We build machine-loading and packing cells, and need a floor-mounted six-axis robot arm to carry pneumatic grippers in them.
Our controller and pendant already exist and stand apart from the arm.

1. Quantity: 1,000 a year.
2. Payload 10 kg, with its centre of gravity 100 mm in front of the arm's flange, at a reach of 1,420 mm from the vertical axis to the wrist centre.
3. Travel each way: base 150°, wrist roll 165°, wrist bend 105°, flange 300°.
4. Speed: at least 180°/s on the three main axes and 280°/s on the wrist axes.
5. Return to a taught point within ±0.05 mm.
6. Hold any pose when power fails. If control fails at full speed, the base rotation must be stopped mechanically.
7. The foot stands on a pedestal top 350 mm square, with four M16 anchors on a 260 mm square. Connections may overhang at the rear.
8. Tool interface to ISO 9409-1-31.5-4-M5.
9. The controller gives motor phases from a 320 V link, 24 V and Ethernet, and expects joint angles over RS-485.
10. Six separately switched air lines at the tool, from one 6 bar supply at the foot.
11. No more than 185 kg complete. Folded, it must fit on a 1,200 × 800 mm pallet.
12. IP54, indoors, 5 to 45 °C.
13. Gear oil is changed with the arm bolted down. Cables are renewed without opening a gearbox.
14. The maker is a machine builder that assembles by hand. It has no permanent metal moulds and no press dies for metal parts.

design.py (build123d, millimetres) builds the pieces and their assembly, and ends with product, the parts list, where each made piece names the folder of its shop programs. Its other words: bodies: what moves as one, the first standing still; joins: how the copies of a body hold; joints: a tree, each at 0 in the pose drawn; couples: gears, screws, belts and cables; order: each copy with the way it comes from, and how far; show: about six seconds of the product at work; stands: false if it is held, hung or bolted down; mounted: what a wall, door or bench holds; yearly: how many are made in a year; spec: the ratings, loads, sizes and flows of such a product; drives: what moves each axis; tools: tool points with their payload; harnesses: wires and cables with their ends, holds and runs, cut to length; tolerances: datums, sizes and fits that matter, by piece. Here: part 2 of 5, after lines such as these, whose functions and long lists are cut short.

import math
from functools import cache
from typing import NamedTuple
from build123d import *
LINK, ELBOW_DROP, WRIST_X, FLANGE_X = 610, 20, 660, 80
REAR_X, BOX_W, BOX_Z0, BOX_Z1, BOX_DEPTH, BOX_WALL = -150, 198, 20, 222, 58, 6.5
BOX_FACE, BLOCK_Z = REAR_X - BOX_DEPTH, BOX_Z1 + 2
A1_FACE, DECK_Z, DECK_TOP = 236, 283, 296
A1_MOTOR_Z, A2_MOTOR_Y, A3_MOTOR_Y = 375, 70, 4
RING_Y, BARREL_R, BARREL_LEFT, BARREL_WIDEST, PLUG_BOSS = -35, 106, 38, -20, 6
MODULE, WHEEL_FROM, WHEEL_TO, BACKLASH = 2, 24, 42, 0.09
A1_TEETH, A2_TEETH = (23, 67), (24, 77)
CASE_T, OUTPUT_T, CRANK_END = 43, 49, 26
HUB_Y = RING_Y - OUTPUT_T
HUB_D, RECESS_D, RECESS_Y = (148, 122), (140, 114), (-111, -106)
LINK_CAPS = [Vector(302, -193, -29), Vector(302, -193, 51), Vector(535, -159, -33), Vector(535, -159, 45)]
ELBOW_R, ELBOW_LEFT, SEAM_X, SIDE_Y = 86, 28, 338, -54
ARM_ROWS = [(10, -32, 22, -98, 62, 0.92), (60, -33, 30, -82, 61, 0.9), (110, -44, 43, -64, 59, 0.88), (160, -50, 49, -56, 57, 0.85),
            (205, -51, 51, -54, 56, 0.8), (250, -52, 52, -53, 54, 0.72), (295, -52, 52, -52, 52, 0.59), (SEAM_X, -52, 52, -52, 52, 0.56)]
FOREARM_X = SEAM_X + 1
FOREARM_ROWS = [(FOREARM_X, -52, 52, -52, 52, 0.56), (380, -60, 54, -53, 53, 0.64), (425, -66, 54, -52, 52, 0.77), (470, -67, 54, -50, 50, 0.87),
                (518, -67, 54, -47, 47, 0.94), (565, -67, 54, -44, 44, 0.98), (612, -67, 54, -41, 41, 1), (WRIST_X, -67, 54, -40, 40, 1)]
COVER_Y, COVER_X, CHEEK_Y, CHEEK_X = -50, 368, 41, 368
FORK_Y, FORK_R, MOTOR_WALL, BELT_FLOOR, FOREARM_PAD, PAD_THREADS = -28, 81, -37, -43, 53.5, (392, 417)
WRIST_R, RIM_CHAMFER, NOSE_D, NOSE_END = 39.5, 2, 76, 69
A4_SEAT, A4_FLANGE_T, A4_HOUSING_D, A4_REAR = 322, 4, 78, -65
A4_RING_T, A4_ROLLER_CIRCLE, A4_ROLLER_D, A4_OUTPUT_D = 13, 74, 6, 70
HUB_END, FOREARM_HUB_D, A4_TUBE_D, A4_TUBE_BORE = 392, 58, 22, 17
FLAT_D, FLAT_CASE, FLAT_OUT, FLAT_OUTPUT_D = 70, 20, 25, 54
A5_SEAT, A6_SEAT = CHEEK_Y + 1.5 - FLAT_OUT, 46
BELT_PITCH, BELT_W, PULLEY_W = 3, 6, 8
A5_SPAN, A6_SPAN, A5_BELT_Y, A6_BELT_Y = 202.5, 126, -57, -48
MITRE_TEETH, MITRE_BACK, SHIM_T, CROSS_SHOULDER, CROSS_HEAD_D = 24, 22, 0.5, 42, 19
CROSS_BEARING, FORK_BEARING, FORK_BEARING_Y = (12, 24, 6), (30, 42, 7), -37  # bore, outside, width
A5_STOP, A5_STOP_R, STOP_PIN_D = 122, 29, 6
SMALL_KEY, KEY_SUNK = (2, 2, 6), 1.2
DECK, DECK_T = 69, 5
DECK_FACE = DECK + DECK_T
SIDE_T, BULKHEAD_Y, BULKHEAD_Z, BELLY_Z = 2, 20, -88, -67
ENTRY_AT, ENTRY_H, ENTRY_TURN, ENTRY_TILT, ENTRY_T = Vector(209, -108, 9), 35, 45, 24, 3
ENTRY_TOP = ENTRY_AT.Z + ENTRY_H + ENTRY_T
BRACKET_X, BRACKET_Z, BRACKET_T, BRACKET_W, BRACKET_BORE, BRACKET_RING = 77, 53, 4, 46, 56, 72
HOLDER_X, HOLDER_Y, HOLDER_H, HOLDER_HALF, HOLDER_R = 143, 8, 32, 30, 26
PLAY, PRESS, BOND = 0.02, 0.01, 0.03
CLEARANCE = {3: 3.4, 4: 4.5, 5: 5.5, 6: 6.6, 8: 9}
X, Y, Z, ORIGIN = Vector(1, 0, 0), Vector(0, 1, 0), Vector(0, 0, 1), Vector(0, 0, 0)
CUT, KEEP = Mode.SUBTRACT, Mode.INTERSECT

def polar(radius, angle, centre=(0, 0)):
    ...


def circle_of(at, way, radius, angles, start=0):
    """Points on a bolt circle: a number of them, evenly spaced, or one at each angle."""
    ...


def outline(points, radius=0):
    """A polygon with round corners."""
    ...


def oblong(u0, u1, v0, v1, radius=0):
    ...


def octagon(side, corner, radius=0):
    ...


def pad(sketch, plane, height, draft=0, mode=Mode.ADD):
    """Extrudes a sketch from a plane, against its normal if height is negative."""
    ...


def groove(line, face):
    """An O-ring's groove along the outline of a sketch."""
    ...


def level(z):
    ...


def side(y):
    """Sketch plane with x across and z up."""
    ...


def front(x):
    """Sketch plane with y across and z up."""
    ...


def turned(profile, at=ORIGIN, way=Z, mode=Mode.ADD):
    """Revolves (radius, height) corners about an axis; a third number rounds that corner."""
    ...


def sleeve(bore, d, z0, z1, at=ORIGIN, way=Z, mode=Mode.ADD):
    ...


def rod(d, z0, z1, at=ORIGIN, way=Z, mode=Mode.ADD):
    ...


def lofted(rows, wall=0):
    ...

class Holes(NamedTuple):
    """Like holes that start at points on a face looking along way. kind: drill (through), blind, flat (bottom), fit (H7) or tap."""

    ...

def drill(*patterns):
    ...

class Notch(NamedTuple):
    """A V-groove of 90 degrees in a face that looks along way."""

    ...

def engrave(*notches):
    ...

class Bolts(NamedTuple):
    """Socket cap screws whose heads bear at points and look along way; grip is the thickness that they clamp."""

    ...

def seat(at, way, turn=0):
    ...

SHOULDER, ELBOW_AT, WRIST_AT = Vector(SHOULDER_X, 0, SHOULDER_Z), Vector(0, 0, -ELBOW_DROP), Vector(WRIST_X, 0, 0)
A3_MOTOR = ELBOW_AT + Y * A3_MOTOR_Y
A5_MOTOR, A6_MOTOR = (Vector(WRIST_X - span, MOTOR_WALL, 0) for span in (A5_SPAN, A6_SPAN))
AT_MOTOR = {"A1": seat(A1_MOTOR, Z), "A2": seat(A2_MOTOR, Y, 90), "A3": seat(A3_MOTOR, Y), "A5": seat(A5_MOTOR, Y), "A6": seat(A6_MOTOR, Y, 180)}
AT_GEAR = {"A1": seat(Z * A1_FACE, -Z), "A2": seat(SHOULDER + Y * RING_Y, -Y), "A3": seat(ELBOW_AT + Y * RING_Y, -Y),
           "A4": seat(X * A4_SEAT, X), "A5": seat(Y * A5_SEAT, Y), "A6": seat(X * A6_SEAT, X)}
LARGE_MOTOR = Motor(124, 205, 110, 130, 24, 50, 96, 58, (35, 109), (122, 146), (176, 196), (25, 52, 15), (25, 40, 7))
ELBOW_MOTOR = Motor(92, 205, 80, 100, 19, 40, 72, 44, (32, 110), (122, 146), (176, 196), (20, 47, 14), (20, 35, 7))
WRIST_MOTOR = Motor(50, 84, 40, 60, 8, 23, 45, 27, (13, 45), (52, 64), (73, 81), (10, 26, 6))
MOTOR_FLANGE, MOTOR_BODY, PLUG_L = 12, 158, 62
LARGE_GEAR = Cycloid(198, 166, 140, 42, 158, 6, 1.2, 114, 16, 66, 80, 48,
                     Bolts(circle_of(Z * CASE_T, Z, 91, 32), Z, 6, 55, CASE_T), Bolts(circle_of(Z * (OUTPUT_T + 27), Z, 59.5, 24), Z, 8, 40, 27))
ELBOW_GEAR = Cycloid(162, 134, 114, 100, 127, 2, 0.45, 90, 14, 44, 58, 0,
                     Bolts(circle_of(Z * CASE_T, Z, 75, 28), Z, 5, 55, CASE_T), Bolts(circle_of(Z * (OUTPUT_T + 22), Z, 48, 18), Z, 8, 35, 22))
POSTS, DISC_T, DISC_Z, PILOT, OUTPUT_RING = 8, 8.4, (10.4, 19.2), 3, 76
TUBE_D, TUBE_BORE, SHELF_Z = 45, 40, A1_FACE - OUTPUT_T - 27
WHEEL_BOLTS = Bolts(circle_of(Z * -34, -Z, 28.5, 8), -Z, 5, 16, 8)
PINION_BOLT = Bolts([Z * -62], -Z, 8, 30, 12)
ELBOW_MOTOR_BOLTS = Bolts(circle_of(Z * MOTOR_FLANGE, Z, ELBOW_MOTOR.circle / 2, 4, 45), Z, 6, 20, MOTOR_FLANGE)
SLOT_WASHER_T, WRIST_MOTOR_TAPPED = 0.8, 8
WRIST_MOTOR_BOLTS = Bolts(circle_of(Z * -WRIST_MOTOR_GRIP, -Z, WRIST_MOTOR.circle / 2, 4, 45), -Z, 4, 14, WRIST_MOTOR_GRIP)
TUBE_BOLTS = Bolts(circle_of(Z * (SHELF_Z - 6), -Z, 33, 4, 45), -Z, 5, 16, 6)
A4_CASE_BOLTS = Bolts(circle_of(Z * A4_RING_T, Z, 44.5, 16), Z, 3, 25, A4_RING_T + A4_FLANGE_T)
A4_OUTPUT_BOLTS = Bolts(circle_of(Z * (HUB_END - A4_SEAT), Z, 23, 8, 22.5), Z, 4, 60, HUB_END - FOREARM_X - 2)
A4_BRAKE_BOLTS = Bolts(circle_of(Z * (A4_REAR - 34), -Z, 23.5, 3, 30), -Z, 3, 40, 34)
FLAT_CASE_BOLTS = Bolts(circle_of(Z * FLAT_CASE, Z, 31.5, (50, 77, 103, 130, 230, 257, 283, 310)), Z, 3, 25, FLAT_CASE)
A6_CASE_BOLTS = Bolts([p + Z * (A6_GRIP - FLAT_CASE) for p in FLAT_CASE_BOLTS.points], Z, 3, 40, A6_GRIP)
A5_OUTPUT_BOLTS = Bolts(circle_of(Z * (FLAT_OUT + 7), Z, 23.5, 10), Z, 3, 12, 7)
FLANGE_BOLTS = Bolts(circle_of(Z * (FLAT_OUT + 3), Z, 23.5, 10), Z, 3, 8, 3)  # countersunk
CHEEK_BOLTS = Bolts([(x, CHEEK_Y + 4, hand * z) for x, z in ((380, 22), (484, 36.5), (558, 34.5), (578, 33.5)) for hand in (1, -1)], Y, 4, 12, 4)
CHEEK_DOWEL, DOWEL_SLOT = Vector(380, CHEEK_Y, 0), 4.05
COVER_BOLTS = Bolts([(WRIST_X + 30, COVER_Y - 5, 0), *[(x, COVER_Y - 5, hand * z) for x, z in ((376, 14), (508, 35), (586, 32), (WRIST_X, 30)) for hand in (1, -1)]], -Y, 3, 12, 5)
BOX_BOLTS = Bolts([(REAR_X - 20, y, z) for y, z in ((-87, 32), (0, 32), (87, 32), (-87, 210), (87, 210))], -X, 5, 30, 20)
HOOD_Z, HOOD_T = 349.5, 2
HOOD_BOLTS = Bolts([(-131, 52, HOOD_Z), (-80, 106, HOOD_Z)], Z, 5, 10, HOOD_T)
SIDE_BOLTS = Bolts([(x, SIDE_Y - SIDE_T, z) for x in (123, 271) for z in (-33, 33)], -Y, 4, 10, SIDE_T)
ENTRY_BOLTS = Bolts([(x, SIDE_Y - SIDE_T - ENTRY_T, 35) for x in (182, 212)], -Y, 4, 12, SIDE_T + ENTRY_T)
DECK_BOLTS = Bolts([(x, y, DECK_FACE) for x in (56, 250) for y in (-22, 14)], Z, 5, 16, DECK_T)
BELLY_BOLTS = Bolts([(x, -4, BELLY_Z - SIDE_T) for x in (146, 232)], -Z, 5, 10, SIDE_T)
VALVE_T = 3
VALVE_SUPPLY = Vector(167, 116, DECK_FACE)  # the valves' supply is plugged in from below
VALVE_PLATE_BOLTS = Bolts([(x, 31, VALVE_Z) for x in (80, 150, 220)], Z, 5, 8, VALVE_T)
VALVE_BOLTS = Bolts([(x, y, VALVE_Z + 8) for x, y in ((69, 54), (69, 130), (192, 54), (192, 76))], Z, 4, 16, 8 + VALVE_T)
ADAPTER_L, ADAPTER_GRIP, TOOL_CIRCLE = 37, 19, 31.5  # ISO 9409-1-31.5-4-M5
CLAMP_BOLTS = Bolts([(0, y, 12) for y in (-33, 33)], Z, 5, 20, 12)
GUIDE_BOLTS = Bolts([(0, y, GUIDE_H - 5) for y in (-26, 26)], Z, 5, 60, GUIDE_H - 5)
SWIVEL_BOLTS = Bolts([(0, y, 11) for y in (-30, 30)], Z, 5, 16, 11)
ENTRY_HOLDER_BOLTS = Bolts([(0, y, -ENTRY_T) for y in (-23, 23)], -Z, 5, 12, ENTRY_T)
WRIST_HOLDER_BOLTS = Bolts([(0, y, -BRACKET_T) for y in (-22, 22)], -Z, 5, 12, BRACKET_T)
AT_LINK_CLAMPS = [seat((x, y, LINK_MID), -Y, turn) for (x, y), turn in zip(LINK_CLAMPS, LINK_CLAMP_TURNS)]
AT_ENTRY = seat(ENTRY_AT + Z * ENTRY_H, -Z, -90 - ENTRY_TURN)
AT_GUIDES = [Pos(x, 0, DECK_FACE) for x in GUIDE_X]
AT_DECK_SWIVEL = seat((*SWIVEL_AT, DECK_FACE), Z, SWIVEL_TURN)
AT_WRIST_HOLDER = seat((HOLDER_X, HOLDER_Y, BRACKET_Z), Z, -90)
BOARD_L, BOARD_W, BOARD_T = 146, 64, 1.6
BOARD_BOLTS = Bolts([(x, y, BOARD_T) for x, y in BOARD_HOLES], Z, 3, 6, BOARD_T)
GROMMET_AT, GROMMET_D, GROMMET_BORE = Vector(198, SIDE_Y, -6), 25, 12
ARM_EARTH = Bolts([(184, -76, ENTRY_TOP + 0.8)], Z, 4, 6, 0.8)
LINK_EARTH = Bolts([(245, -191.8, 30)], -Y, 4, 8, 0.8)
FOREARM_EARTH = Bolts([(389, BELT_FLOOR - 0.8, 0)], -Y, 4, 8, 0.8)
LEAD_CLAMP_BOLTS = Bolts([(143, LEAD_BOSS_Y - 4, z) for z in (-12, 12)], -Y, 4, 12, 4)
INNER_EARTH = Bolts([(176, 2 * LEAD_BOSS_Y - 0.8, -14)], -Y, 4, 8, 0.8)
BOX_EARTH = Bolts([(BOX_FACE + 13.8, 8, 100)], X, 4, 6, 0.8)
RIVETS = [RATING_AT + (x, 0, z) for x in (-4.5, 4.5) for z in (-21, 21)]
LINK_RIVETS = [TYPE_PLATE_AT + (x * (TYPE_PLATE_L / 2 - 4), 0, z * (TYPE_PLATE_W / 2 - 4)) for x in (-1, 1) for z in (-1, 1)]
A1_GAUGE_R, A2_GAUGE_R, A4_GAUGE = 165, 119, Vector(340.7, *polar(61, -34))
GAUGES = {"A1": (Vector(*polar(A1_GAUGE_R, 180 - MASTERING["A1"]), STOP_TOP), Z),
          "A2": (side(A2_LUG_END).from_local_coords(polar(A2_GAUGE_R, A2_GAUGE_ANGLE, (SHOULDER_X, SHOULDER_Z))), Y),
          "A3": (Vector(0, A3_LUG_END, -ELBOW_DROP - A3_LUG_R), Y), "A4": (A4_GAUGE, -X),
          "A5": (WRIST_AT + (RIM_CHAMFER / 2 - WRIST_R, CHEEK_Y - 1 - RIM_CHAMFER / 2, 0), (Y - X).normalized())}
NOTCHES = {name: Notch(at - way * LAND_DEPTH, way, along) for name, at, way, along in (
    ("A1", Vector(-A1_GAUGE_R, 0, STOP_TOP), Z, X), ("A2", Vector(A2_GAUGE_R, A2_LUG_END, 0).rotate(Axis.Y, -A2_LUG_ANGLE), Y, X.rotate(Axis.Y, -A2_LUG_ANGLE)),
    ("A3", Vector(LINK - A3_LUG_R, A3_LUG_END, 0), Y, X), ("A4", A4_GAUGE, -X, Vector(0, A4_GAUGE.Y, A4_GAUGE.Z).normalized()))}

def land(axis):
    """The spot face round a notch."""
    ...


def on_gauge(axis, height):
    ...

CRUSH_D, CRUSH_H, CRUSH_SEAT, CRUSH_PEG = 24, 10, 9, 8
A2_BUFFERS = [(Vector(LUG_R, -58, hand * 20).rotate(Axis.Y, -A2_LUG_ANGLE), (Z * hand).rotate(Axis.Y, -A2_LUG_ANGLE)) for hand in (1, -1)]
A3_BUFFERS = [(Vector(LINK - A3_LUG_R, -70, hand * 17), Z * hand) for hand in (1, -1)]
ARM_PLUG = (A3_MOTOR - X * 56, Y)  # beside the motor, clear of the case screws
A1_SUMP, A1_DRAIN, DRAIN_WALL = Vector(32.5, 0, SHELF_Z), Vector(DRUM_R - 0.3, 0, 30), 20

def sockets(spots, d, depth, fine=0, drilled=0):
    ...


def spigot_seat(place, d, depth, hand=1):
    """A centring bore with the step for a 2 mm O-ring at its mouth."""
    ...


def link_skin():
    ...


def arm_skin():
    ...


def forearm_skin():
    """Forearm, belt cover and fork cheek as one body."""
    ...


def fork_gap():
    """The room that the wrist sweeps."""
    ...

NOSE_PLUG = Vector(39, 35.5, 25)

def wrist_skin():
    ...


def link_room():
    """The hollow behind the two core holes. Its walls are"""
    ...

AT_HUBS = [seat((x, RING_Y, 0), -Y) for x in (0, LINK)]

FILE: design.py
LINK_CUTS = [
    *[cut for x, gear, place, d, y in zip((0, LINK), (LARGE_GEAR, ELBOW_GEAR), AT_HUBS, RECESS_D, RECESS_Y) for cut in (
        Holes([(x, HUB_Y + PILOT, 0)], Y, gear.output_d, PILOT, "fit", lead=0.5), Holes([(x, y - 2, 0)], -Y, d - 1, 2, "flat"), gear.output_bolts.moved(place).clear())],
    *[CLAMP_BOLTS.moved(place).tapped() for place in AT_LINK_CLAMPS],
    *sockets([(p, -Y) for p in LINK_CAPS], 8, 9),
    *sockets(A2_BUFFERS + A3_BUFFERS, 6, 9), land("A2"), land("A3"), LINK_EARTH.tapped(), Holes(LINK_RIVETS, Y, 2, 6, "flat"),
]


def make_link_arm():
    with BuildPart() as link:
        add(link_skin())
        add(link_room(), mode=CUT)
        drill(*LINK_CUTS)
        engrave(NOTCHES["A2"], NOTCHES["A3"])
    return link.part


def side_window(grow=0):
    return oblong(134 - grow, 260 + grow, -26 - grow, 25 + grow, 10 + grow)


SIDE_SEAL = side_window(4.5)
LEAD_BOSSES = [*LEAD_CLAMP_BOLTS.tapped().points, *INNER_EARTH.tapped().points]


@cache
def arm_rooms():
    """The room of the A4 drive with its side window, and the oil room of A3."""
    with BuildPart() as dry:
        add(lofted(ARM_ROWS, 7))
        pad(oblong(94, 296, -70, 70, 20), side(70), 140, mode=KEEP)
        rod(A4_HOUSING_D - 5, 280, SEAM_X + 40, way=X)
        pad(side_window(), side(-20), 45)
        for p in LEAD_BOSSES:
            turned([(0, 0), (6, 0), (8, 45), (0, 45)], p, Y, CUT)
    with BuildPart() as oil:
        turned([(0, RING_Y - 10), (62, RING_Y - 10), (61, -16, 3), (26, -16), (26, 20), (0, 20)], ELBOW_AT, Y)
    return dry.part, oil.part


ARM_CUTS = [
    *spigot_seat(AT_GEAR["A3"], ELBOW_GEAR.spigot, 6), ELBOW_GEAR.case_bolts.moved(AT_GEAR["A3"]).tapped(),
    Holes([A3_MOTOR + Y * 2], Y, 132, 2, "flat"),
    *spigot_seat(AT_MOTOR["A3"], ELBOW_MOTOR.spigot, 5), ELBOW_MOTOR_BOLTS.moved(AT_MOTOR["A3"]).tapped(),
    Holes([X * SEAM_X], X, 96, SEAM_X - A4_SEAT + A4_FLANGE_T, "flat"), Holes([X * (A4_SEAT - A4_FLANGE_T)], X, A4_HOUSING_D, 23, "fit", lead=0.5),
    A4_CASE_BOLTS.moved(AT_GEAR["A4"]).tapped(),
    SIDE_BOLTS.tapped(), ENTRY_BOLTS.tapped(), DECK_BOLTS.tapped(), BELLY_BOLTS.tapped(), *sockets([ARM_PLUG], 10, 10, 1, 22),
    Holes([on_gauge("A3", 6)], -Y, 8, 12, "tap"), Holes([on_gauge("A4", 4)], X, 8, 14, "tap"), Holes(RIVETS, -Y, 2, 6, "flat"),
    LEAD_CLAMP_BOLTS.tapped(), INNER_EARTH.tapped(),
]


def make_arm_housing():
    with BuildPart() as arm:
        add(arm_skin())
        add(arm_rooms(), mode=CUT)
        groove(SIDE_SEAL, side(SIDE_Y))
        drill(*ARM_CUTS)
    return arm.part


def belt_pocket(rear, half):
    return outline([(rear, -half), (570, -half), (610, -22), (674, -22), (683, -9), (683, 9), (674, 22), (610, 22), (570, half), (rear, half)], 6)


MOTOR_HATCH = [(390, 34), (474, 34), (480, 30), (488, 30), (494, 34), (551, 34), (553, 28), (565, 28)]
BELT_POCKET = belt_pocket(383.5, 26)
PLUG_WINDOW, WINDOW_DEPTH = oblong(394, 428, -24, 24, 6), 9  # under the belt cover, for the plugs of both motors
COVER_SEAL = offset(BELT_POCKET, 2.5)


def holder_pad():
    """The pad for a hose holder, and its round boss."""
    with BuildPart() as table:
        with BuildSketch(level(38)) as plan:
            add(oblong(382, 495, -27, 24))
            with Locations((440, -30)):
                Circle(19)
            fillet(plan.vertices(), 5)
        extrude(amount=FOREARM_PAD - 38)
        fillet(table.edges().group_by(Axis.Z)[-1], 2.5)
    return table.part


@cache
def forearm_body():
    with BuildPart() as body:
        add(forearm_skin())
        pad(oblong(COVER_X, 720, -70, 70), side(COVER_Y), 40, -2, CUT)
        pad(oblong(CHEEK_X, 720, -70, 70), side(CHEEK_Y), -40, -2, CUT)
        fork_gap()
        add(holder_pad())
        # Lug of the mastering notch of A4
        pad(oblong(A4_GAUGE.X - 0.5, A4_GAUGE.X + 12, A4_GAUGE.Z - 10, A4_GAUGE.Z + 10, 2), side(30), -30, 1.5)
    return body.part


@cache
def forearm_room():
    with BuildPart() as room:
        add(lofted(FOREARM_ROWS, 5))
        pad(outline([(A4_SEAT + 27, -70), (COVER_X - 6, -70), (COVER_X - 6, MOTOR_WALL + 1.5), (566, MOTOR_WALL + 1.5), (566, CHEEK_Y - 13), (A4_SEAT + 27, CHEEK_Y - 11)], 3), level(-70), 140, mode=KEEP)
        pad(outline([*[(x, -z) for x, z in MOTOR_HATCH], *MOTOR_HATCH[::-1]], 3), side(10), -50)
        # The hub that the A4 output screws pass, and the metal that closes the threads of the hose holder's pad
        rod(FOREARM_HUB_D, FOREARM_X, HUB_END + 2, way=X, mode=CUT)
        pad(oblong(0, 45, -FOREARM_HUB_D / 2, FOREARM_HUB_D / 2), front(FOREARM_X), MOTOR_HATCH[0][0] - FOREARM_X, mode=CUT)
        pad(outline([(PAD_THREADS[0] - 22, 52), (PAD_THREADS[0] - 7, FOREARM_PAD - 14), (PAD_THREADS[1] + 7, FOREARM_PAD - 14), (PAD_THREADS[1] + 22, 52)], 3), side(60), 120, mode=CUT)
    return room.part


MOTOR_SLIDE, SEAT_DEPTH, STOP_DEPTH = 3, CHEEK_Y + FOREARM_HUB_D / 2 + 1, 5
SCREW_SEAT = oblong(HUB_END, HUB_END + 17, -33, 33, 8.4)
FOREARM_BOLTS = A4_OUTPUT_BOLTS.moved(AT_GEAR["A4"])
# A straight driver reaches the A4 output screws through the root of the fork; sunk plugs shut the holes
ACCESS_PLUGS = [Vector(WRIST_X - FORK_R - 1, p.Y, p.Z) for p in FOREARM_BOLTS.points]
FOREARM_CUTS = [
    Holes([X * FOREARM_X], -X, A4_OUTPUT_D, 2, "fit", lead=0.4), Holes([X * (FOREARM_X + 2)], -X, 34, 2.5, "flat"), Holes([X * (FOREARM_X + 4.5)], -X, A4_TUBE_D, HUB_END - FOREARM_X - 4, "fit", lead=0.4),
    Holes(FOREARM_BOLTS.tapped().points, -X, CLEARANCE[4], FOREARM_BOLTS.grip),
    # The fork bearing's outer ring floats 1 mm each way: the A5 reducer's bearing alone locates the wrist
    Holes([(WRIST_X, FORK_Y, 0)], Y, FORK_BEARING[1] + PLAY, FORK_Y - FORK_BEARING_Y + 1, "fit", lead=0.5), Holes([(WRIST_X, FORK_BEARING_Y - 1, 0)], Y, 38, 6, "flat"),
    CHEEK_BOLTS.tapped(), Holes([CHEEK_DOWEL], Y, 4, 7, "fit", drilled=8, lead=0.3), COVER_BOLTS.tapped(), FOREARM_EARTH.tapped(), land("A4"),
    Holes([(x, 0, FOREARM_PAD) for x in PAD_THREADS], Z, 4, 7, "tap"), Holes([p + X * 7 for p in ACCESS_PLUGS], X, 10, 24, "tap"),
]


def stop_groove():
    """The wrist's stop pin runs in it and meets its ends."""
    half = A5_STOP - math.degrees(0.5 / A5_STOP_R)
    with BuildSketch(side(FORK_Y)) as track:
        SlotArc(CenterArc((WRIST_X, 0), A5_STOP_R, 180 - half, 2 * half, mode=Mode.PRIVATE), STOP_PIN_D + 1)
    return track.sketch


def motor_seat():
    return oblong(A5_MOTOR.X - 29, A6_MOTOR.X + 29, -27, 27, 8.5)


def motor_slots():
    """Spigots and screws of the wrist motors slide in slots, to tension the belts."""
    with BuildSketch(side(BELT_FLOOR)) as spigots:
        with Locations((A5_MOTOR.X, 0), (A6_MOTOR.X, 0)):
            SlotCenterToCenter(MOTOR_SLIDE, WRIST_MOTOR.spigot + 0.2)
    with BuildSketch(side(BELT_FLOOR)) as screws:
        with Locations((A5_MOTOR.X, 0), (A6_MOTOR.X, 0)):
            with PolarLocations(WRIST_MOTOR.circle / 2, 4, 45, rotate=False):
                SlotCenterToCenter(MOTOR_SLIDE, CLEARANCE[4])
    return spigots.sketch, screws.sketch


def make_forearm():
    with BuildPart() as forearm:
        add(forearm_body())
        add(forearm_room(), mode=CUT)
        pad(BELT_POCKET, side(BELT_FLOOR), 10, mode=CUT)
        pad(PLUG_WINDOW, side(BELT_FLOOR), -WINDOW_DEPTH, mode=CUT)
        pad(motor_seat(), side(MOTOR_WALL), -5, mode=CUT)
        for slots in motor_slots():
            extrude(slots, MOTOR_WALL - BELT_FLOOR, dir=Y, mode=CUT)
        pad(SCREW_SEAT, side(CHEEK_Y), SEAT_DEPTH, mode=CUT)
        extrude(stop_groove(), STOP_DEPTH, dir=-Y, mode=CUT)
        groove(COVER_SEAL, side(COVER_Y))
        drill(*FOREARM_CUTS)
        engrave(NOTCHES["A4"])
    return forearm.part


@cache
def belt_cover_body():
    with BuildPart() as body:
        add(forearm_skin())
        pad(oblong(COVER_X + 0.6, 720, -70, 70), side(COVER_Y), 40, 2, KEEP)
    return body.part


def belt_cover_room():
    with BuildPart() as room:
        pad(belt_pocket(428, 24), side(COVER_Y), 12, 4)
    return room.part


# The room is milled where the A5 pulleys run
COVER_CUTS = [COVER_BOLTS.seats(12), COVER_BOLTS.clear(), *[Holes([(x, COVER_Y - 10, 0)], Y, d, 2.6, "flat") for x, d in ((A5_MOTOR.X, 43), (WRIST_X, 37))]]


def make_belt_cover():
    with BuildPart() as cover:
        add(belt_cover_body())
        add(belt_cover_room(), mode=CUT)
        drill(*COVER_CUTS)
    return cover.part


@cache
def fork_cheek_body():
    with BuildPart() as body:
        add(forearm_skin())
        pad(oblong(CHEEK_X + 0.6, 720, -70, 70), side(CHEEK_Y), -40, 2, KEEP)
    return body.part


def fork_cheek_room():
    with BuildPart() as room:
        pad(oblong(A5_MOTOR.X - 30, A6_MOTOR.X + 30, -27.5, 27.5, 6), side(CHEEK_Y), -6.5, 3)
    return room.part


CHEEK_HUB_BOLTS = A5_OUTPUT_BOLTS.moved(Pos(WRIST_AT) * AT_GEAR["A5"])
CHEEK_CUTS = [
    Holes([(WRIST_X, CHEEK_Y, 0)], -Y, FLAT_OUTPUT_D, 1.5, "fit", lead=0.3),
    CHEEK_BOLTS.seats(10), CHEEK_BOLTS.clear(),
    Holes([(WRIST_X, 55, 0)], Y, 60, 3, "flat"), CHEEK_HUB_BOLTS.seats(2.5), CHEEK_HUB_BOLTS.clear(),
    Holes([(motor.X, CHEEK_Y + 5, 0) for motor in (A5_MOTOR, A6_MOTOR)], -Y, 42, 2.5, "flat"),  # room for the motors' caps
    Holes([on_gauge("A5", 29)], GAUGES["A5"][1], 14, 14.5, "blind"), Holes([on_gauge("A5", 14.5)], GAUGES["A5"][1], 8, 16, "tap"),
]


def dowel_slot():
    with BuildSketch() as slot:
        with Locations((CHEEK_DOWEL.X, 0)):
            SlotOverall(6, DOWEL_SLOT)
    return slot.sketch


def make_fork_cheek():
    with BuildPart() as cheek:
        add(fork_cheek_body())
        add(fork_cheek_room(), mode=CUT)
        pad(dowel_slot(), side(CHEEK_Y), -6, mode=CUT)
        drill(*CHEEK_CUTS)
    return cheek.part


TRUNNION_D, TRUNNION_END = FORK_BEARING[0] + PRESS, -CROSS_SHOULDER - 1
WRIST_PLUG = (Vector(0, 4, WRIST_R - 3), Z)
STOP_PIN_AT = Vector(-A5_STOP_R, FORK_Y + 1, 0)
NOSE_MARK = Notch(Vector(NOSE_END, 0, -(NOSE_D + FLAT_D) / 4), X, Z, 4, 0.6)

WRIST_CUTS = [
    Holes([Y * (CHEEK_Y - 1)], Y, FLAT_D, CHEEK_Y - 1 - A5_SEAT, "fit", lead=0.5), Holes([Y * A5_SEAT], Y, 36, A5_SEAT + 20, "flat"), FLAT_CASE_BOLTS.moved(AT_GEAR["A5"]).tapped(),
    Holes([Y * -20], Y, CROSS_BEARING[1] + BOND, CROSS_SHOULDER - 20, "fit", lead=0.3), Holes([Y * -CROSS_SHOULDER], Y, CROSS_HEAD_D + 2, 4, "flat"),
    Holes([X * NOSE_END], X, FLAT_D, NOSE_END - A6_SEAT, "fit", lead=0.5), Holes([X * A6_SEAT], X, 28 + BOND, A6_SEAT - MITRE_BACK, "fit", lead=0.5), Holes([X * MITRE_BACK], X, 26.2, 17, "flat"),
    FLAT_CASE_BOLTS.moved(AT_GEAR["A6"]).tapped(),
    Holes([WRIST_PLUG[0] + Z * 3], Z, 12, 3, "flat"), *sockets([WRIST_PLUG], 6, 8, 0, 24),
    Holes([NOSE_PLUG + Y * 2], Y, 12, 2, "flat"), *sockets([(NOSE_PLUG, Y)], 6, 8, 0, 9.5),
    Holes([STOP_PIN_AT], -Y, STOP_PIN_D, 7, "fit", drilled=8, lead=0.3),
    Holes([(0.5 - WRIST_R, CHEEK_Y - 1, 0)], Y, 3, 4, "flat"),  # the mastering notch of A5, across the rim's chamfer
]


def make_wrist_body():
    rim, seat_top = CHEEK_Y - 1, FORK_BEARING_Y + FORK_BEARING[2]
    with BuildPart() as wrist:
        add(wrist_skin())
        rod(2 * WRIST_R + 2, FORK_Y - 14, FORK_Y + 1, way=Y, mode=CUT)
        turned([(WRIST_R - RIM_CHAMFER, rim), (WRIST_R + RIM_CHAMFER + 0.6, rim), (WRIST_R + 0.3, rim - RIM_CHAMFER - 0.3)], way=Y, mode=CUT)
        turned([(0, FORK_Y + 2), (16.5, FORK_Y + 2), (16.5, seat_top), (TRUNNION_D / 2, seat_top), (TRUNNION_D / 2, FORK_BEARING_Y - 1), (TRUNNION_D / 2 - 0.2, FORK_BEARING_Y - 1),
                (TRUNNION_D / 2 - 0.2, TRUNNION_END), (0, TRUNNION_END)], way=Y)
        drill(*WRIST_CUTS)
        engrave(NOSE_MARK)
    return wrist.part


# ---- Connector box. It seats on five washers, which squeeze the foam gasket by a third
BOX_GAP, FOAM_T = 1, 1.5


def on_box(y, z):
    return Plane((BOX_FACE, y, z), x_dir=-Y, z_dir=-X).location


AT_MOTOR_SOCKET, AT_DATA_SOCKET, AT_PROBE_SOCKET = on_box(-55, 123), on_box(-3, 138), on_box(36, 138)
AT_BUS_SOCKET, AT_USER_SOCKET, AT_NETWORK_SOCKET = on_box(70, 140), on_box(22, 60), on_box(-36, 52)
AT_AIR_INLETS = [on_box(-70, 54), on_box(62, 100), on_box(62, 54)]
MOTOR_SOCKET_BOLTS = Bolts([(x, y, 4) for x in (-20, 20) for y in (-33, 33)], Z, 4, 10, 4)
DATA_SOCKET_BOLTS = Bolts([(0, y, 3) for y in (-17, 17)], Z, 3, 8, 3)
BOX_WINDOWS = [(AT_MOTOR_SOCKET, 36, 52), (AT_DATA_SOCKET, 22, 20), (AT_PROBE_SOCKET, 16, 20)]


def box_outline(inset=0):
    return oblong(inset - BOX_W / 2, BOX_W / 2 - inset, BOX_Z0 + inset, BOX_Z1 - inset, 12 - inset)


def box_room():
    with BuildPart() as room:
        pad(box_outline(BOX_WALL), front(REAR_X - BOX_GAP), 5 + BOX_GAP - BOX_DEPTH, 2)
        pad(outline([(BOX_FACE - 1, 167), (BOX_FACE + 34, 227), (BOX_FACE - 1, 227)]), side(110), 220, mode=CUT)
        for _, y, z in BOX_BOLTS.points:
            out, up = math.copysign(1, y), math.copysign(1, z - 100)
            pad(oblong(y - 7.5 * out, y + (25 if y else 7.5) * out, z - 7.5 * up, z + 25 * up, 7), front(BOX_FACE), BOX_DEPTH, 1, CUT)
        turned([(0, -12), (7, -12), (6, 0), (0, 0)], BOX_EARTH.tapped().points[0], X, CUT)
    return room.part


@cache
def box_body():
    with BuildPart() as body:
        pad(box_outline(), front(REAR_X - BOX_GAP), BOX_GAP - BOX_DEPTH, 2)
        pad(outline([(BOX_FACE - 7, 166), (BOX_FACE + 28, 226), (BOX_FACE - 7, 226)]), side(110), 220, mode=CUT)
        fillet([e for e in body.edges() if e.bounding_box().max.X < REAR_X - 10], 4)
    return body.part


BOX_CUTS = [
    BOX_BOLTS.seats(BOX_DEPTH - 20), Holes([(REAR_X - BOX_GAP, y, z) for _, y, z in BOX_BOLTS.points], X, CLEARANCE[5], 20),
    MOTOR_SOCKET_BOLTS.moved(AT_MOTOR_SOCKET).tapped(7), *[DATA_SOCKET_BOLTS.moved(place).tapped(7) for place in (AT_DATA_SOCKET, AT_PROBE_SOCKET)],
    Holes([place.position for place in (AT_BUS_SOCKET, *AT_AIR_INLETS)], -X, 16, 8, "tap", 1.5),
    Holes([place.position for place in (AT_USER_SOCKET, AT_NETWORK_SOCKET)], -X, 20, 8, "tap", 1.5), BOX_EARTH.tapped(),
]


def make_connector_box():
    with BuildPart() as box:
        add(box_body())
        add(box_room(), mode=CUT)
        for place, w, h in BOX_WINDOWS:
            pad(oblong(-w / 2, w / 2, -h / 2, h / 2, 3.5), Plane(place), -6, mode=CUT)
        drill(*BOX_CUTS)
    return box.part


def make_box_gasket():
    with BuildPart() as gasket:
        with BuildSketch():
            add(box_outline())
            add(box_outline(8), mode=CUT)
            with Locations([p[1:] for p in BOX_BOLTS.points]):
                Circle(10)
                Circle(5, mode=CUT)
        extrude(amount=FOAM_T)
    return gasket.part


# ======== Gears, shafts and other turned pieces


def spur_outline(teeth):
    """Involute teeth, 20 degrees, with one tooth on +x."""
    pitch_r, angle = MODULE * teeth / 2, math.radians(20)
    base_r, root_r, tip_r = pitch_r * math.cos(angle), pitch_r - 1.25 * MODULE, pitch_r + MODULE

    def half(r):
        a = math.acos(min(base_r / r, 1))
        return math.degrees((math.pi * MODULE / 2 - BACKLASH) / (2 * pitch_r) + math.tan(angle) - angle - math.tan(a) + a)

    start = max(base_r, root_r)
    radii = [start + (tip_r - start) * f for f in (0, 0.1, 0.3, 0.6, 1)]
    edges = []
    for k in range(teeth):
        mid, step = 360 * k / teeth, 360 / teeth
        for hand in (-1, 1):
            edges.append(Edge.make_spline([Vector(polar(r, mid + hand * half(r))) for r in radii]))
            if start > root_r:
                edges.append(Edge.make_line(polar(root_r, mid + hand * half(start)), polar(start, mid + hand * half(start))))
        edges.append(Edge.make_three_point_arc(*[polar(tip_r, mid + f * half(tip_r)) for f in (-1, 0, 1)]))
        edges.append(Edge.make_three_point_arc(*[polar(root_r, mid + a) for a in (half(start), step / 2, step - half(start))]))
    return Face(Wire(edges))


def wheel_profile(teeth, spare=0):
    tip, pilot = MODULE * (teeth + 2) / 2, LARGE_GEAR.journal / 2
    return [(24, -CRANK_END), (pilot, -CRANK_END), (pilot, -WHEEL_FROM - 0.5), (pilot + 0.5, -WHEEL_FROM), (tip + spare, -WHEEL_FROM),
            (tip + spare, -WHEEL_TO), (tip - 13, -WHEEL_TO), (tip - 16, -34), (24, -34)]


def spur_wheel(teeth):
    with BuildPart() as wheel:
        turned(wheel_profile(teeth, 1))
        pad(spur_outline(teeth), level(0), -50, mode=KEEP)
        drill(WHEEL_BOLTS.clear())
    return wheel.part


def make_a1_wheel():
    return spur_wheel(A1_TEETH[1])


def make_a2_wheel():
    return spur_wheel(A2_TEETH[1])


PINION_HUB, PINION_FACE, PINION_MOUTH, KEY_W, KEYWAY_TO, KEYWAY_END, CHIP_ROOM = 40, 21, -8, 8, 15.3, -42, 32
A1_PINION_END, A2_PINION_END = A1_FACE + WHEEL_FROM - 1 - A1_MOTOR_Z, RING_Y + WHEEL_FROM - 1 - A2_MOTOR_Y


def pinion(teeth, end):
    bore, floor = LARGE_MOTOR.shaft / 2, -LARGE_MOTOR.shaft_length
    with BuildPart() as gear:
        pad(spur_outline(teeth), level(end), PINION_FACE)
        turned([(0, end + 1), (PINION_HUB / 2, end + 1), (PINION_HUB / 2, PINION_MOUTH - 1), (PINION_HUB / 2 - 1, PINION_MOUTH), (0, PINION_MOUTH)])
        turned([(0, PINION_MOUTH), (bore + 0.5, PINION_MOUTH), (bore, PINION_MOUTH - 0.5), (bore, floor), (0, floor)], mode=CUT)
        rod(CHIP_ROOM, KEYWAY_END - 4, KEYWAY_END, mode=CUT)
        pad(oblong(0, KEYWAY_TO, -KEY_W / 2, KEY_W / 2), level(PINION_MOUTH), KEYWAY_END - PINION_MOUTH, mode=CUT)  # DIN 6885
        drill(PINION_BOLT.clear(), PINION_BOLT.seats(-62 - end))
    return gear.part


def make_a1_pinion():
    return pinion(A1_TEETH[0], A1_PINION_END)


def make_a2_pinion():
    return pinion(A2_TEETH[0], A2_PINION_END)


TUBE_L = DECK_TOP - 3 - SHELF_Z
A1_TUBE = [(TUBE_BORE / 2 + 0.5, -6), (40, -6), (40, 0), (TUBE_D / 2 + 0.48, 0), (TUBE_D / 2 + 0.48, 22), (TUBE_D / 2, 24), (TUBE_D / 2, TUBE_L - 2),
           (TUBE_D / 2 - 0.7, TUBE_L), (TUBE_BORE / 2 + 0.5, TUBE_L), (TUBE_BORE / 2, TUBE_L - 0.5), (TUBE_BORE / 2, -5.5)]
TUBE_HOLES = [TUBE_BOLTS.moved(Pos(0, 0, -SHELF_Z)).clear(), Holes([(A1_SUMP.X, 0, -6)], -Z, 11, 6)]


def make_a1_cable_tube():
    with BuildPart() as tube:
        turned(A1_TUBE)
        drill(*TUBE_HOLES)
    return tube.part


# A liner is pressed into each end of the tube, so that the cables touch no steel; its rounded collar passes the lip seal
LINER_BORE, LINER_L, LINER_COLLAR, PLASTIC_PRESS = 36, 68, 5, 0.15
LINER_R, PEG_R = (TUBE_BORE + PLASTIC_PRESS) / 2, (CRUSH_PEG + PLASTIC_PRESS) / 2
TUBE_LINER = [(LINER_BORE / 2 + 0.5, -LINER_L), (LINER_R - 0.5, -LINER_L), (LINER_R, 2 - LINER_L), (LINER_R, 0), (22, 0), (22, LINER_COLLAR), (LINER_BORE / 2, LINER_COLLAR, 3.5), (LINER_BORE / 2, 3 - LINER_L)]
# The buffer's cone lies flat on the block when they meet
A1_BUFFER = [(0, -8), (PEG_R - 0.5, -8), (PEG_R, -7), (PEG_R, 0), (CRUSH_D / 2, 0), (CRUSH_D / 2, CRUSH_H - 1.4, 1.5), (4, CRUSH_H), (0, CRUSH_H)]


def make_tube_liner():
    with BuildPart() as liner:
        turned(TUBE_LINER)
    return liner.part


def make_a1_buffer():
    with BuildPart() as buffer:
        turned(A1_BUFFER)
    return buffer.part


TUBE_END, TUBE_SEAT_R = HUB_END - A4_SEAT, (A4_TUBE_D - BOND) / 2
# The tube is bonded into the forearm's hub, and so runs true in the rotor
A4_TUBE = [(9.2, A4_REAR - 38), (10, A4_REAR - 38), (10, 19.5), (12, 19.5), (12, 21.5), (TUBE_SEAT_R, 21.5), (TUBE_SEAT_R, TUBE_END - 1), (TUBE_SEAT_R - 0.5, TUBE_END),
           (A4_TUBE_BORE / 2 + 0.5, TUBE_END), (A4_TUBE_BORE / 2, TUBE_END - 1), (A4_TUBE_BORE / 2, A4_REAR - 36)]
# The reducer's input bearing alone locates the A4 rotor. The rear bearing's outer ring slides in its seat, and a wave spring preloads it
A4_STATOR_D, A4_STACK, A4_SHOULDER, A4_SPRING_H, A4_BEARING_SEAT = 70, -48.5, A4_REAR + 1.5, 2.5, 37 + PRESS
A4_BEARING = A4_SHOULDER + A4_SPRING_H
A4_HOUSING = [(37.5, 0), (47.5, 0), (47.5, -A4_FLANGE_T), (A4_HOUSING_D / 2 - 0.02, -A4_FLANGE_T), (A4_HOUSING_D / 2 - 0.02, -27), (38.5, -29), (38.5, A4_REAR + 1), (37.5, A4_REAR),
              (16, A4_REAR), (16, A4_SHOULDER), (A4_BEARING_SEAT / 2, A4_SHOULDER), (A4_BEARING_SEAT / 2, A4_BEARING + 6.3), (19, A4_BEARING + 6.8), (34, A4_BEARING + 6.8), (34, A4_STACK),
              (A4_STATOR_D / 2, A4_STACK), (A4_STATOR_D / 2, -30), (37, -27), (37, -0.5)]
A4_LEAD = Vector(0, -30.5, A4_REAR)
A4_HOUSING_CUTS = [Holes([Vector(p) - Z * A4_RING_T for p in A4_CASE_BOLTS.points], Z, CLEARANCE[3], A4_FLANGE_T), A4_BRAKE_BOLTS.tapped(), Holes([A4_LEAD], -Z, 6, A4_BEARING + 6.8 - A4_REAR)]
A4_SHAFT = [(17.4, -26), (21.5, -26), (21.5, -37), (19.98, -37), (19.98, -51), (14.2, -52.5), (14.2, A4_BEARING + 7), (12.5 + PRESS / 2, A4_BEARING + 7), (12.5 + PRESS / 2, A4_BEARING),
            (12.5, A4_BEARING - 1), (12.5, A4_REAR - 34.5), (12, A4_REAR - 35), (10.5, A4_REAR - 35), (10.5, -32.5), (17 + BOND / 2, -32.5), (17 + BOND / 2, -26.4)]
BRAKE_FLAT = (11.8, A4_REAR - 36, A4_REAR)  # height above the axis, from, to
A4_SET_SCREWS = [(Vector(21.5, 0, -29.5), X), (Vector(0, 21.5, -29.5), Y)]


def make_a4_cable_tube():
    with BuildPart() as tube:
        turned(A4_TUBE)
    return tube.part


def make_a4_motor_housing():
    with BuildPart() as housing:
        turned(A4_HOUSING)
        drill(*A4_HOUSING_CUTS)
    return housing.part


def make_a4_rotor_shaft():
    with BuildPart() as shaft:
        turned(A4_SHAFT)
        drill(*sockets(A4_SET_SCREWS, 3, 6))
        pad(oblong(BRAKE_FLAT[0], 14, -8, 8), level(BRAKE_FLAT[1]), BRAKE_FLAT[2] - BRAKE_FLAT[1], mode=CUT)
    return shaft.part


# Wrist shafts, along z from the wrist centre. Every hub is keyed, and set with retaining compound so that it has no play. Key seats: middle, and radius of the shaft
A5_END, A6_END, HUB_KEY, MITRE_KEY = PULLEY_W / 2 - A5_BELT_Y, PULLEY_W / 2 - A6_BELT_Y, -2, 16.5
JOURNAL_R, SLIP_R, THIN_R = 6 + PRESS / 2, 6 - BOND / 2, 3 - BOND / 2
GEAR_END = [(5.5, 10), (SLIP_R, 10.5), (SLIP_R, MITRE_BACK), (JOURNAL_R, MITRE_BACK + 0.5)]
# The A5 reducer's input bearing locates this shaft through the wave generator; the pilot bearing carries its other end
A5_SHAFT = [(0, -A5_SEAT - 8), (2.5, -A5_SEAT - 8), (THIN_R, -A5_SEAT - 7.5), (THIN_R, A5_END - 0.3), (2.7, A5_END), (0, A5_END)]
A5_KEYS = [(-A5_SEAT - HUB_KEY, 3), (-A5_BELT_Y, 3)]
HEAD_R, PILOT_R, PILOT_Z = (CROSS_HEAD_D - BOND) / 2, 6.5 - PRESS / 2, A6_END - 5
HOLLOW_SHAFT = [(3.3, 10), *GEAR_END, (JOURNAL_R, CROSS_SHOULDER), (7.5, CROSS_SHOULDER), (7.5, CROSS_SHOULDER + 1.5), (HEAD_R - 0.5, CROSS_SHOULDER + 1.5), (HEAD_R, CROSS_SHOULDER + 2),
                (HEAD_R, A6_END - 0.5), (HEAD_R - 0.5, A6_END), (PILOT_R + 0.3, A6_END), (PILOT_R, A6_END - 0.3), (PILOT_R, PILOT_Z), (5.5, PILOT_Z), (3.3, PILOT_Z - 2)]
HOLLOW_KEYS = [(MITRE_KEY, 6), (-A6_BELT_Y, CROSS_HEAD_D / 2)]
A6_SHAFT = [(0, 10), *GEAR_END, (JOURNAL_R, MITRE_BACK + 8), (8, MITRE_BACK + 8), (8, MITRE_BACK + 11), (THIN_R, MITRE_BACK + 14), (THIN_R, A6_SEAT + 7.5), (2.5, A6_SEAT + 8), (0, A6_SEAT + 8)]
A6_KEYS = [(MITRE_KEY, 6), (A6_SEAT + HUB_KEY, 3)]
CROSS_STATIONS = (MITRE_BACK, CROSS_SHOULDER - CROSS_BEARING[2])
SPACER_L = CROSS_STATIONS[1] - MITRE_BACK - CROSS_BEARING[2]
BEARING_SPACER = [(10.5, 0), (11.95, 0), (11.95, SPACER_L), (10.5, SPACER_L)]


def key_place(z, radius):
    return Plane((radius - KEY_SUNK, 0, z), x_dir=Z, z_dir=X).location


def keyed_shaft(profile, keys=()):
    with BuildPart() as shaft:
        turned(profile)
        for key in keys:
            add(key_place(*key) * make_key(*SMALL_KEY), mode=CUT)
    return shaft.part


def make_a5_input_shaft():
    return keyed_shaft(A5_SHAFT, A5_KEYS)


def make_a6_hollow_shaft():
    return keyed_shaft(HOLLOW_SHAFT, HOLLOW_KEYS)


def make_a6_input_shaft():
    return keyed_shaft(A6_SHAFT, A6_KEYS)


def make_bearing_spacer():
    return keyed_shaft(BEARING_SPACER)


# Tool flange to ISO 9409-1-31.5-4-M5: spigot 40 h8, bore 20 H7, pin hole 5 H7
FLANGE_FACE = FLANGE_X - A6_SEAT
TOOL_FLANGE = [(0, FLAT_OUT - 3), (19.5, FLAT_OUT - 3), (19.99, FLAT_OUT - 2.5), (19.99, FLAT_OUT), (27.5, FLAT_OUT), (27.5, FLAT_OUT + 2.7), (27.2, FLAT_OUT + 3), (20, FLAT_OUT + 3),
               (20, FLANGE_FACE - 0.5), (19.5, FLANGE_FACE), (10.5, FLANGE_FACE), (10, FLANGE_FACE - 0.5), (10, FLANGE_FACE - 5), (0, FLANGE_FACE - 5)]
FLANGE_CUTS = [Holes(circle_of(Z * FLANGE_FACE, Z, TOOL_CIRCLE / 2, 4, 45), Z, 5, 8, "tap"), Holes([(0, TOOL_CIRCLE / 2, FLANGE_FACE)], Z, 5, 6, "fit", drilled=7)]
FLANGE_SINKS = FLANGE_BOLTS.clear()._replace(lead=1.7)
FLANGE_MARK = Notch(Vector(0, -18.5, FLANGE_FACE), Z, Y, 3, 0.6)
# The adapter repeats the flange's 40 h8 spigot, threads and 20 H7 bore at its front, turned by 45 degrees; a bush over one of its screws is the pin hole.
# The sunk screw holes open the spigot's side, and the bush has a flat there
TOOL_ADAPTER = [(5, -4), (9.5, -4), (9.99, -3.5), (9.99, 0), (22.5, 0), (23, 0.5), (23, ADAPTER_L - 6.5), (22.5, ADAPTER_L - 6), (20, ADAPTER_L - 6), (20, ADAPTER_L - 0.5), (19.5, ADAPTER_L),
                (10.3, ADAPTER_L), (10, ADAPTER_L - 0.3), (10, ADAPTER_L - 6), (5, ADAPTER_L - 6)]
ADAPTER_BOLTS = Bolts(circle_of(Z * ADAPTER_GRIP, Z, TOOL_CIRCLE / 2, 4, 45), Z, 5, 25, ADAPTER_GRIP)
BUSH_AT, BUSH_D, BUSH_L, BUSH_FLAT = ADAPTER_BOLTS.points[0] + Z * (ADAPTER_L - ADAPTER_GRIP), 10, 8, 3.9
ADAPTER_CUTS = [ADAPTER_BOLTS.seats(ADAPTER_L - ADAPTER_GRIP)._replace(d=BUSH_D - 0.2), ADAPTER_BOLTS.clear(), Holes([BUSH_AT], Z, BUSH_D, BUSH_L, "fit", drilled=BUSH_L + 1),
                Holes(circle_of(Z * ADAPTER_L, Z, TOOL_CIRCLE / 2, 4), Z, 5, 10, "tap"), Holes([(0, TOOL_CIRCLE / 2, 0)], -Z, 5, 7, "fit", drilled=8)]
COLLAR_END, COLLAR_R = BRACKET_X - A6_SEAT, FLAT_D / 2 - 0.1
BRACKET_COLLAR = [(BRACKET_BORE / 2, FLAT_CASE), (COLLAR_R - 0.4, FLAT_CASE), (COLLAR_R, FLAT_CASE + 0.4), (COLLAR_R, COLLAR_END - 0.4), (COLLAR_R - 0.4, COLLAR_END), (BRACKET_BORE / 2, COLLAR_END)]
COLLAR_HOLES = Holes([p - Z * BRACKET_T for p in A6_CASE_BOLTS.points], Z, CLEARANCE[3], COLLAR_END - FLAT_CASE)


def make_tool_flange():
    with BuildPart() as flange:
        turned(TOOL_FLANGE)
        drill(*FLANGE_CUTS, FLANGE_SINKS)
        engrave(FLANGE_MARK)
    return flange.part


def make_tool_adapter():
    with BuildPart() as adapter:
        turned(TOOL_ADAPTER)
        drill(*ADAPTER_CUTS)
    return adapter.part


def make_pin_bush():
    """Its flat looks outward, and lies inside the adapter's spigot."""
    with BuildPart() as bush:
        sleeve(5, BUSH_D - BOND, -BUSH_L, 0)
        pad(oblong(BUSH_FLAT, BUSH_D, -BUSH_D, BUSH_D), level(1), -BUSH_L - 2, mode=CUT)
    return bush.part


def make_bracket_collar():
    with BuildPart() as collar:
        turned(BRACKET_COLLAR)
        drill(COLLAR_HOLES)
    return collar.part


# ======== Sheet metal


def angle_section(across, up, t, radius):
    """An L with its outer corner at the origin."""
    with BuildSketch() as section:
        add(outline([(0, 0), (across, 0), (across, t), (t, t), (t, up), (0, up)]))
        fillet(section.vertices().sort_by_distance((t, t, 0))[0], radius)
        fillet(section.vertices().sort_by_distance((0, 0, 0))[0], radius + t)
    return section.sketch


def round_tips(part, t, radius, *ways):
    """Rounds the corners at the ends of the legs that point along ways."""
    for way in ways:
        tip = part.faces().sort_by(Axis(ORIGIN, way))[-1]
        fillet([e for e in tip.edges() if abs(e.length - t) < 0.01], radius)


HOSE_PLATE_TAPS = [*[GUIDE_BOLTS.moved(place).tapped(7) for place in AT_GUIDES], SWIVEL_BOLTS.moved(AT_DECK_SWIVEL).tapped(7), VALVE_PLATE_BOLTS.tapped(7)]


def make_hose_plate():
    with BuildPart() as plate:
        with BuildSketch(level(DECK)) as blank:
            Polygon((-76, -38), (324, -38), (324, 38), (-40, 38), (-40, 220), (-76, 220), align=None)
            inner, *outer = blank.vertices().sort_by_distance((-40, 38, 0))
            fillet(outer, 6)
            fillet(blank.vertices().sort_by_distance(inner)[0], 18)
        extrude(amount=DECK_T)
        drill(DECK_BOLTS.clear(), *HOSE_PLATE_TAPS, Holes([(x, y, DECK_FACE) for x, y in ((-28, 30), (20, 30), (20, -28), (170, -28), (280, 30))], Z, 5, DECK_T))
    return plate.part


def make_valve_plate():
    with BuildPart() as plate:
        pad(outline([(38, 23), (270, 23), (270, 102), (196, 102), (196, 140), (38, 140)], 4), level(DECK_FACE), VALVE_T)
        pad(oblong(203, 256, 44, 64, 3), level(DECK_FACE), VALVE_T, mode=CUT)
        drill(VALVE_PLATE_BOLTS.clear(), VALVE_BOLTS.clear(), Holes([VALVE_SUPPLY], -Z, 22, VALVE_T))
    return plate.part


def make_side_plate():
    with BuildPart() as plate:
        pad(oblong(116, 278, -40, 40, 8), side(SIDE_Y), SIDE_T)
        drill(SIDE_BOLTS.clear(), ENTRY_BOLTS.clear(), Holes([GROMMET_AT], Y, GROMMET_D, SIDE_T))
    return plate.part


ENTRY_PLAN = [(172, -40), (172, -141), (195, -141), (242, -94), (222, -74), (222, -40)]
CONDUIT_BRACKET_HOLES = [ENTRY_BOLTS.clear(ENTRY_T), ARM_EARTH.tapped(ENTRY_T + 2)]


def conduit_bracket_blank():
    with BuildPart() as bracket:
        pad(angle_section(90, 21, ENTRY_T, 3), Plane((165, SIDE_Y - SIDE_T, ENTRY_TOP), x_dir=-Y, z_dir=X), 95)
        pad(outline(ENTRY_PLAN, 4), level(0), 70, mode=KEEP)
        round_tips(bracket, ENTRY_T, 4, -Z)
        drill(ENTRY_HOLDER_BOLTS.moved(AT_ENTRY).clear())
    return bracket.part


def make_conduit_bracket():
    with BuildPart() as bracket:
        add(conduit_bracket_blank())
        drill(*CONDUIT_BRACKET_HOLES)
    return bracket.part


AT_BULKHEADS = [seat((x, BULKHEAD_Y, BULKHEAD_Z), Y) for x in (122, 168, 210)]
AT_AIR_BULKHEAD = seat((248, BULKHEAD_Y, BULKHEAD_Z), Y)


def make_connector_plate():
    with BuildPart() as plate:
        pad(angle_section(34, 41, SIDE_T, 3), Plane((104, BULKHEAD_Y, BELLY_Z), x_dir=-Y, z_dir=X), 162)
        round_tips(plate, SIDE_T, 6, -Y, -Z)
        drill(BELLY_BOLTS.clear(), Holes([place.position for place in AT_BULKHEADS], Y, 20.3, SIDE_T), Holes([AT_AIR_BULKHEAD.position], Y, 16.3, SIDE_T))
    return plate.part


WRIST_BRACKET_HOLES = [A6_CASE_BOLTS.moved(AT_GEAR["A6"]).clear(BRACKET_T)]


def wrist_bracket_blank():
    with BuildSketch() as ring_and_strap:
        Circle(BRACKET_RING / 2)
        add(oblong(-BRACKET_W / 2, BRACKET_W / 2, 0, BRACKET_Z + 10))
        fillet(ring_and_strap.vertices().filter_by_position(Axis.Y, 10, BRACKET_RING / 2), 15)
    with BuildPart() as bracket:
        pad(angle_section(HOLDER_X + HOLDER_HALF - BRACKET_X, BRACKET_Z + BRACKET_RING, BRACKET_T, 10), Plane((BRACKET_X, -BRACKET_RING, BRACKET_Z), x_dir=X, z_dir=Y), 2 * BRACKET_RING)
        pad(ring_and_strap.sketch, front(BRACKET_X), HOLDER_X, mode=KEEP)
        round_tips(bracket, BRACKET_T, 5, X)
        drill(Holes([X * BRACKET_X], -X, BRACKET_BORE, BRACKET_T), WRIST_HOLDER_BOLTS.moved(AT_WRIST_HOLDER).clear())
    return bracket.part


def make_wrist_bracket():
    with BuildPart() as bracket:
        add(wrist_bracket_blank())
        drill(*WRIST_BRACKET_HOLES)
    return bracket.part


HOOD_EDGE, HOOD_SKIRTS = [(-158, -24), (-141, 71), (-93, 121), (-22, 140)], (86, 60, 60)


def make_cable_hood():
    with BuildPart() as hood:
        pad(outline([*HOOD_EDGE, (-22, 84), (-112, 84), (-120, 46), (-141, 20), (-151, -24)]), level(HOOD_Z), -HOOD_T)
        for a, b, drop in zip(HOOD_EDGE, HOOD_EDGE[1:], HOOD_SKIRTS):
            edge = Vector(b) - Vector(a)
            along = edge.normalized()
            inward = along.cross(Z)
            pad(angle_section(6, drop, HOOD_T, 3), Plane(Vector(*a, HOOD_Z) + along - inward * 6, x_dir=inward, z_dir=along), edge.length - 2)
        drill(HOOD_BOLTS.clear())
    return hood.part


def make_resolver_board():
    with BuildPart() as board:
        pad(oblong(-BOARD_L / 2, BOARD_L / 2, -BOARD_W / 2, BOARD_W / 2), level(0), BOARD_T)
        drill(Holes(BOARD_BOLTS.points, Z, 3.2, BOARD_T))
    return board.part


# ======== Bought: servomotors. The flange face lies on z = 0, the shaft points to -z


def motor_mouths(motor):
    """Mouths of the angled M23 sockets for power and resolver."""
    return [Vector(-17, motor.side / 2 + 18, 122), Vector(17, motor.side / 2 + 21, 138)]


def motor_bore(motor):
    _, outside, width = motor.bearing
    r, back, z = motor.stator_d / 2, motor.brake[1], motor.front_bearing
    turned([(0, -5), (motor.bearing[0] / 2 + 0.5, -5), (motor.bearing[0] / 2 + 0.5, z), (outside / 2, z), (outside / 2, z + width), (r, z + width), (r, back),
            (outside / 2, back), (outside / 2, motor.resolver[1] + 1), (0, motor.resolver[1] + 1)], mode=CUT)
    if motor.seal:
        rod(motor.seal[1], -5, motor.seal[2], mode=CUT)


def make_motor_housing(motor, bolts):
    half, cap = motor.side / 2, min(motor.side / 2 - 1, 47)
    with BuildPart() as housing:
        pad(octagon(motor.side - 3, motor.side / 7, 5), level(MOTOR_FLANGE), MOTOR_BODY - MOTOR_FLANGE)
        chamfer(housing.edges().group_by(Axis.Z)[-1], 3)
        with BuildSketch(level(46)):  # seam of the front shield
            Rectangle(150, 150)
            add(octagon(motor.side - 5, motor.side / 7, 5), mode=CUT)
        extrude(amount=1, mode=CUT)
        drill(Holes([p + Z * 150 for p in bolts.points], Z, 2.5 * bolts.size, 150))
        pad(octagon(motor.side, 9, 4), level(0), MOTOR_FLANGE)
        turned([(0, -3.5), (motor.spigot / 2 - 0.5, -3.5), (motor.spigot / 2, -3), (motor.spigot / 2, 0), (0, 0)])
        # The resolver's cap, with its seam and the round boss of its lid
        turned([(0, MOTOR_BODY - 4), (cap - 1, MOTOR_BODY - 4), (cap - 4, motor.length, 5), (12, motor.length), (11, motor.length + 1.5), (0, motor.length + 1.5)])
        sleeve(2 * cap - 6, 2 * cap, motor.length - 31, motor.length - 30, mode=CUT)
        rod(6, motor.length, motor.length + 2, mode=CUT)
        drill(Holes(circle_of(Z * motor.length, Z, cap - 1, 10), Z, 9, 28), bolts.clear())
        for mouth in motor_mouths(motor):
            elbow = mouth + Z * 22
            pad(oblong(mouth.X - 13, mouth.X + 13, elbow.Z - 13, elbow.Z + 13, 3), side(half + 2), half - 28)
            turned([(0, half - mouth.Y), (11.5, half - mouth.Y), (11.5, 14, 3), (0, 14)], elbow, Y)
            turned([(0, 0), (12.5, 0), (12.5, 36, 5), (0, 36)], mouth)
            rod(20, 0, 10, mouth, mode=CUT)
        motor_bore(motor)
    return housing.part


WRIST_OUTLETS = {"power": Vector(-8, 29, 24), "resolver": Vector(6, 29, 24)}  # of the flying leads


def make_wrist_motor_housing():
    with BuildPart() as housing:
        pad(octagon(WRIST_MOTOR.side, 2), level(0), 74)
        rod(36, 74, WRIST_MOTOR.length)
        rod(WRIST_MOTOR.spigot, -2.5, 0)
        pad(oblong(-15, 15, 24, 33), level(8), 14)
        for outlet in WRIST_OUTLETS.values():
            rod(7, -2, 0, outlet)
        motor_bore(WRIST_MOTOR)
        drill(WRIST_MOTOR_BOLTS.tapped(WRIST_MOTOR_TAPPED))
    return housing.part


def make_stator(outside, bore, z0, z1, overhang):
    with BuildPart() as stator:
        sleeve(bore, outside, z0, z1)
        turned([(bore / 2 + 1, z0 - overhang, 2), (outside / 2 - 2, z0 - overhang, 2), (outside / 2 - 2, z1 + overhang, 2), (bore / 2 + 1, z1 + overhang, 2)])
    return stator.part


def make_motor_stator(motor):
    return make_stator(motor.stator_d, motor.rotor_d + 1.2, *motor.stack, motor.stator_d / 9)


def key_seat(motor):
    """Where the key lies in the shaft, and its width, height and length (DIN 6885)."""
    w, h, length, sunk, middle = {24: (8, 7, 32, 4, -25), 19: (6, 6, 20, 3.5, -26), 8: (2, 2, 16, KEY_SUNK, -14)}[motor.shaft]
    return Plane((motor.shaft / 2 - sunk, 0, middle), x_dir=Z, z_dir=X).location, (w, h, length)


def make_key(w, h, length):
    with BuildPart() as key:
        with BuildSketch():
            SlotOverall(length, w)
        extrude(amount=h)
    return key.part


def make_motor_rotor(motor):
    disc, r = motor.brake[0] + 3, (motor.shaft - BOND * (motor is WRIST_MOTOR)) / 2
    with BuildPart() as rotor:
        turned([(0, -motor.shaft_length), (r - 0.5, -motor.shaft_length), (r, 0.5 - motor.shaft_length), (r, 0), (0, 0)])
        rod(motor.bearing[0] - 0.04, 0, motor.resolver[1])
        rod(motor.rotor_d, *motor.stack)
        rod(0.8 * motor.stator_d, disc, disc + 2)
        rod(0.65 * motor.bearing[1], *motor.resolver)
        place, size = key_seat(motor)
        add(place * make_key(*size), mode=CUT)
        if motor is LARGE_MOTOR:
            drill(PINION_BOLT.tapped())
    return rotor.part

def make_motor_brake(motor):
    with BuildPart() as brake:
        sleeve(motor.bearing[0] + 4, motor.stator_d, *motor.brake)
        rod(0.8 * motor.stator_d + 2, motor.brake[0] + 2.7, motor.brake[0] + 5.3, mode=CUT)
    return brake.part


def make_ring(bore, outside, z0, z1):
    with BuildPart() as ring:
        sleeve(bore, outside, z0, z1)
    return ring.part


def make_motor_resolver(motor):
    return make_ring(0.65 * motor.bearing[1] + 1, motor.bearing[1], *motor.resolver)


def make_motor_bearing(motor):
    return make_ring(*motor.bearing[:2], 0, motor.bearing[2])


# ======== Bought: cycloidal reducers. The case seats on z = 0, the output looks to +z
# The crank and the discs run on needles, the carrier on balls; rolling elements and the oil fill are left out


def make_gear_case(gear):
    r, inside, spigot = gear.d / 2, gear.pin_circle / 2, (gear.spigot - PLAY) / 2
    with BuildPart() as case:
        turned([(inside + 1, -5), (spigot - 0.5, -5), (spigot, -4.5), (spigot, 0), (r - 1, 0), (r - 1, 9), (r, 10), (r, CASE_T - 9), (r - 0.6, CASE_T - 8),
                (r - 0.6, CASE_T - 1), (r - 1.6, CASE_T), (inside + 1, CASE_T), (inside + 1, 28), (inside, 28), (inside, 10), (inside + 1, 10)])
        with Locations((0, 0, 19)):
            with PolarLocations(inside, gear.pins):
                Cylinder(gear.pin_d / 2, 18)
        drill(gear.case_bolts.clear())
    return case.part
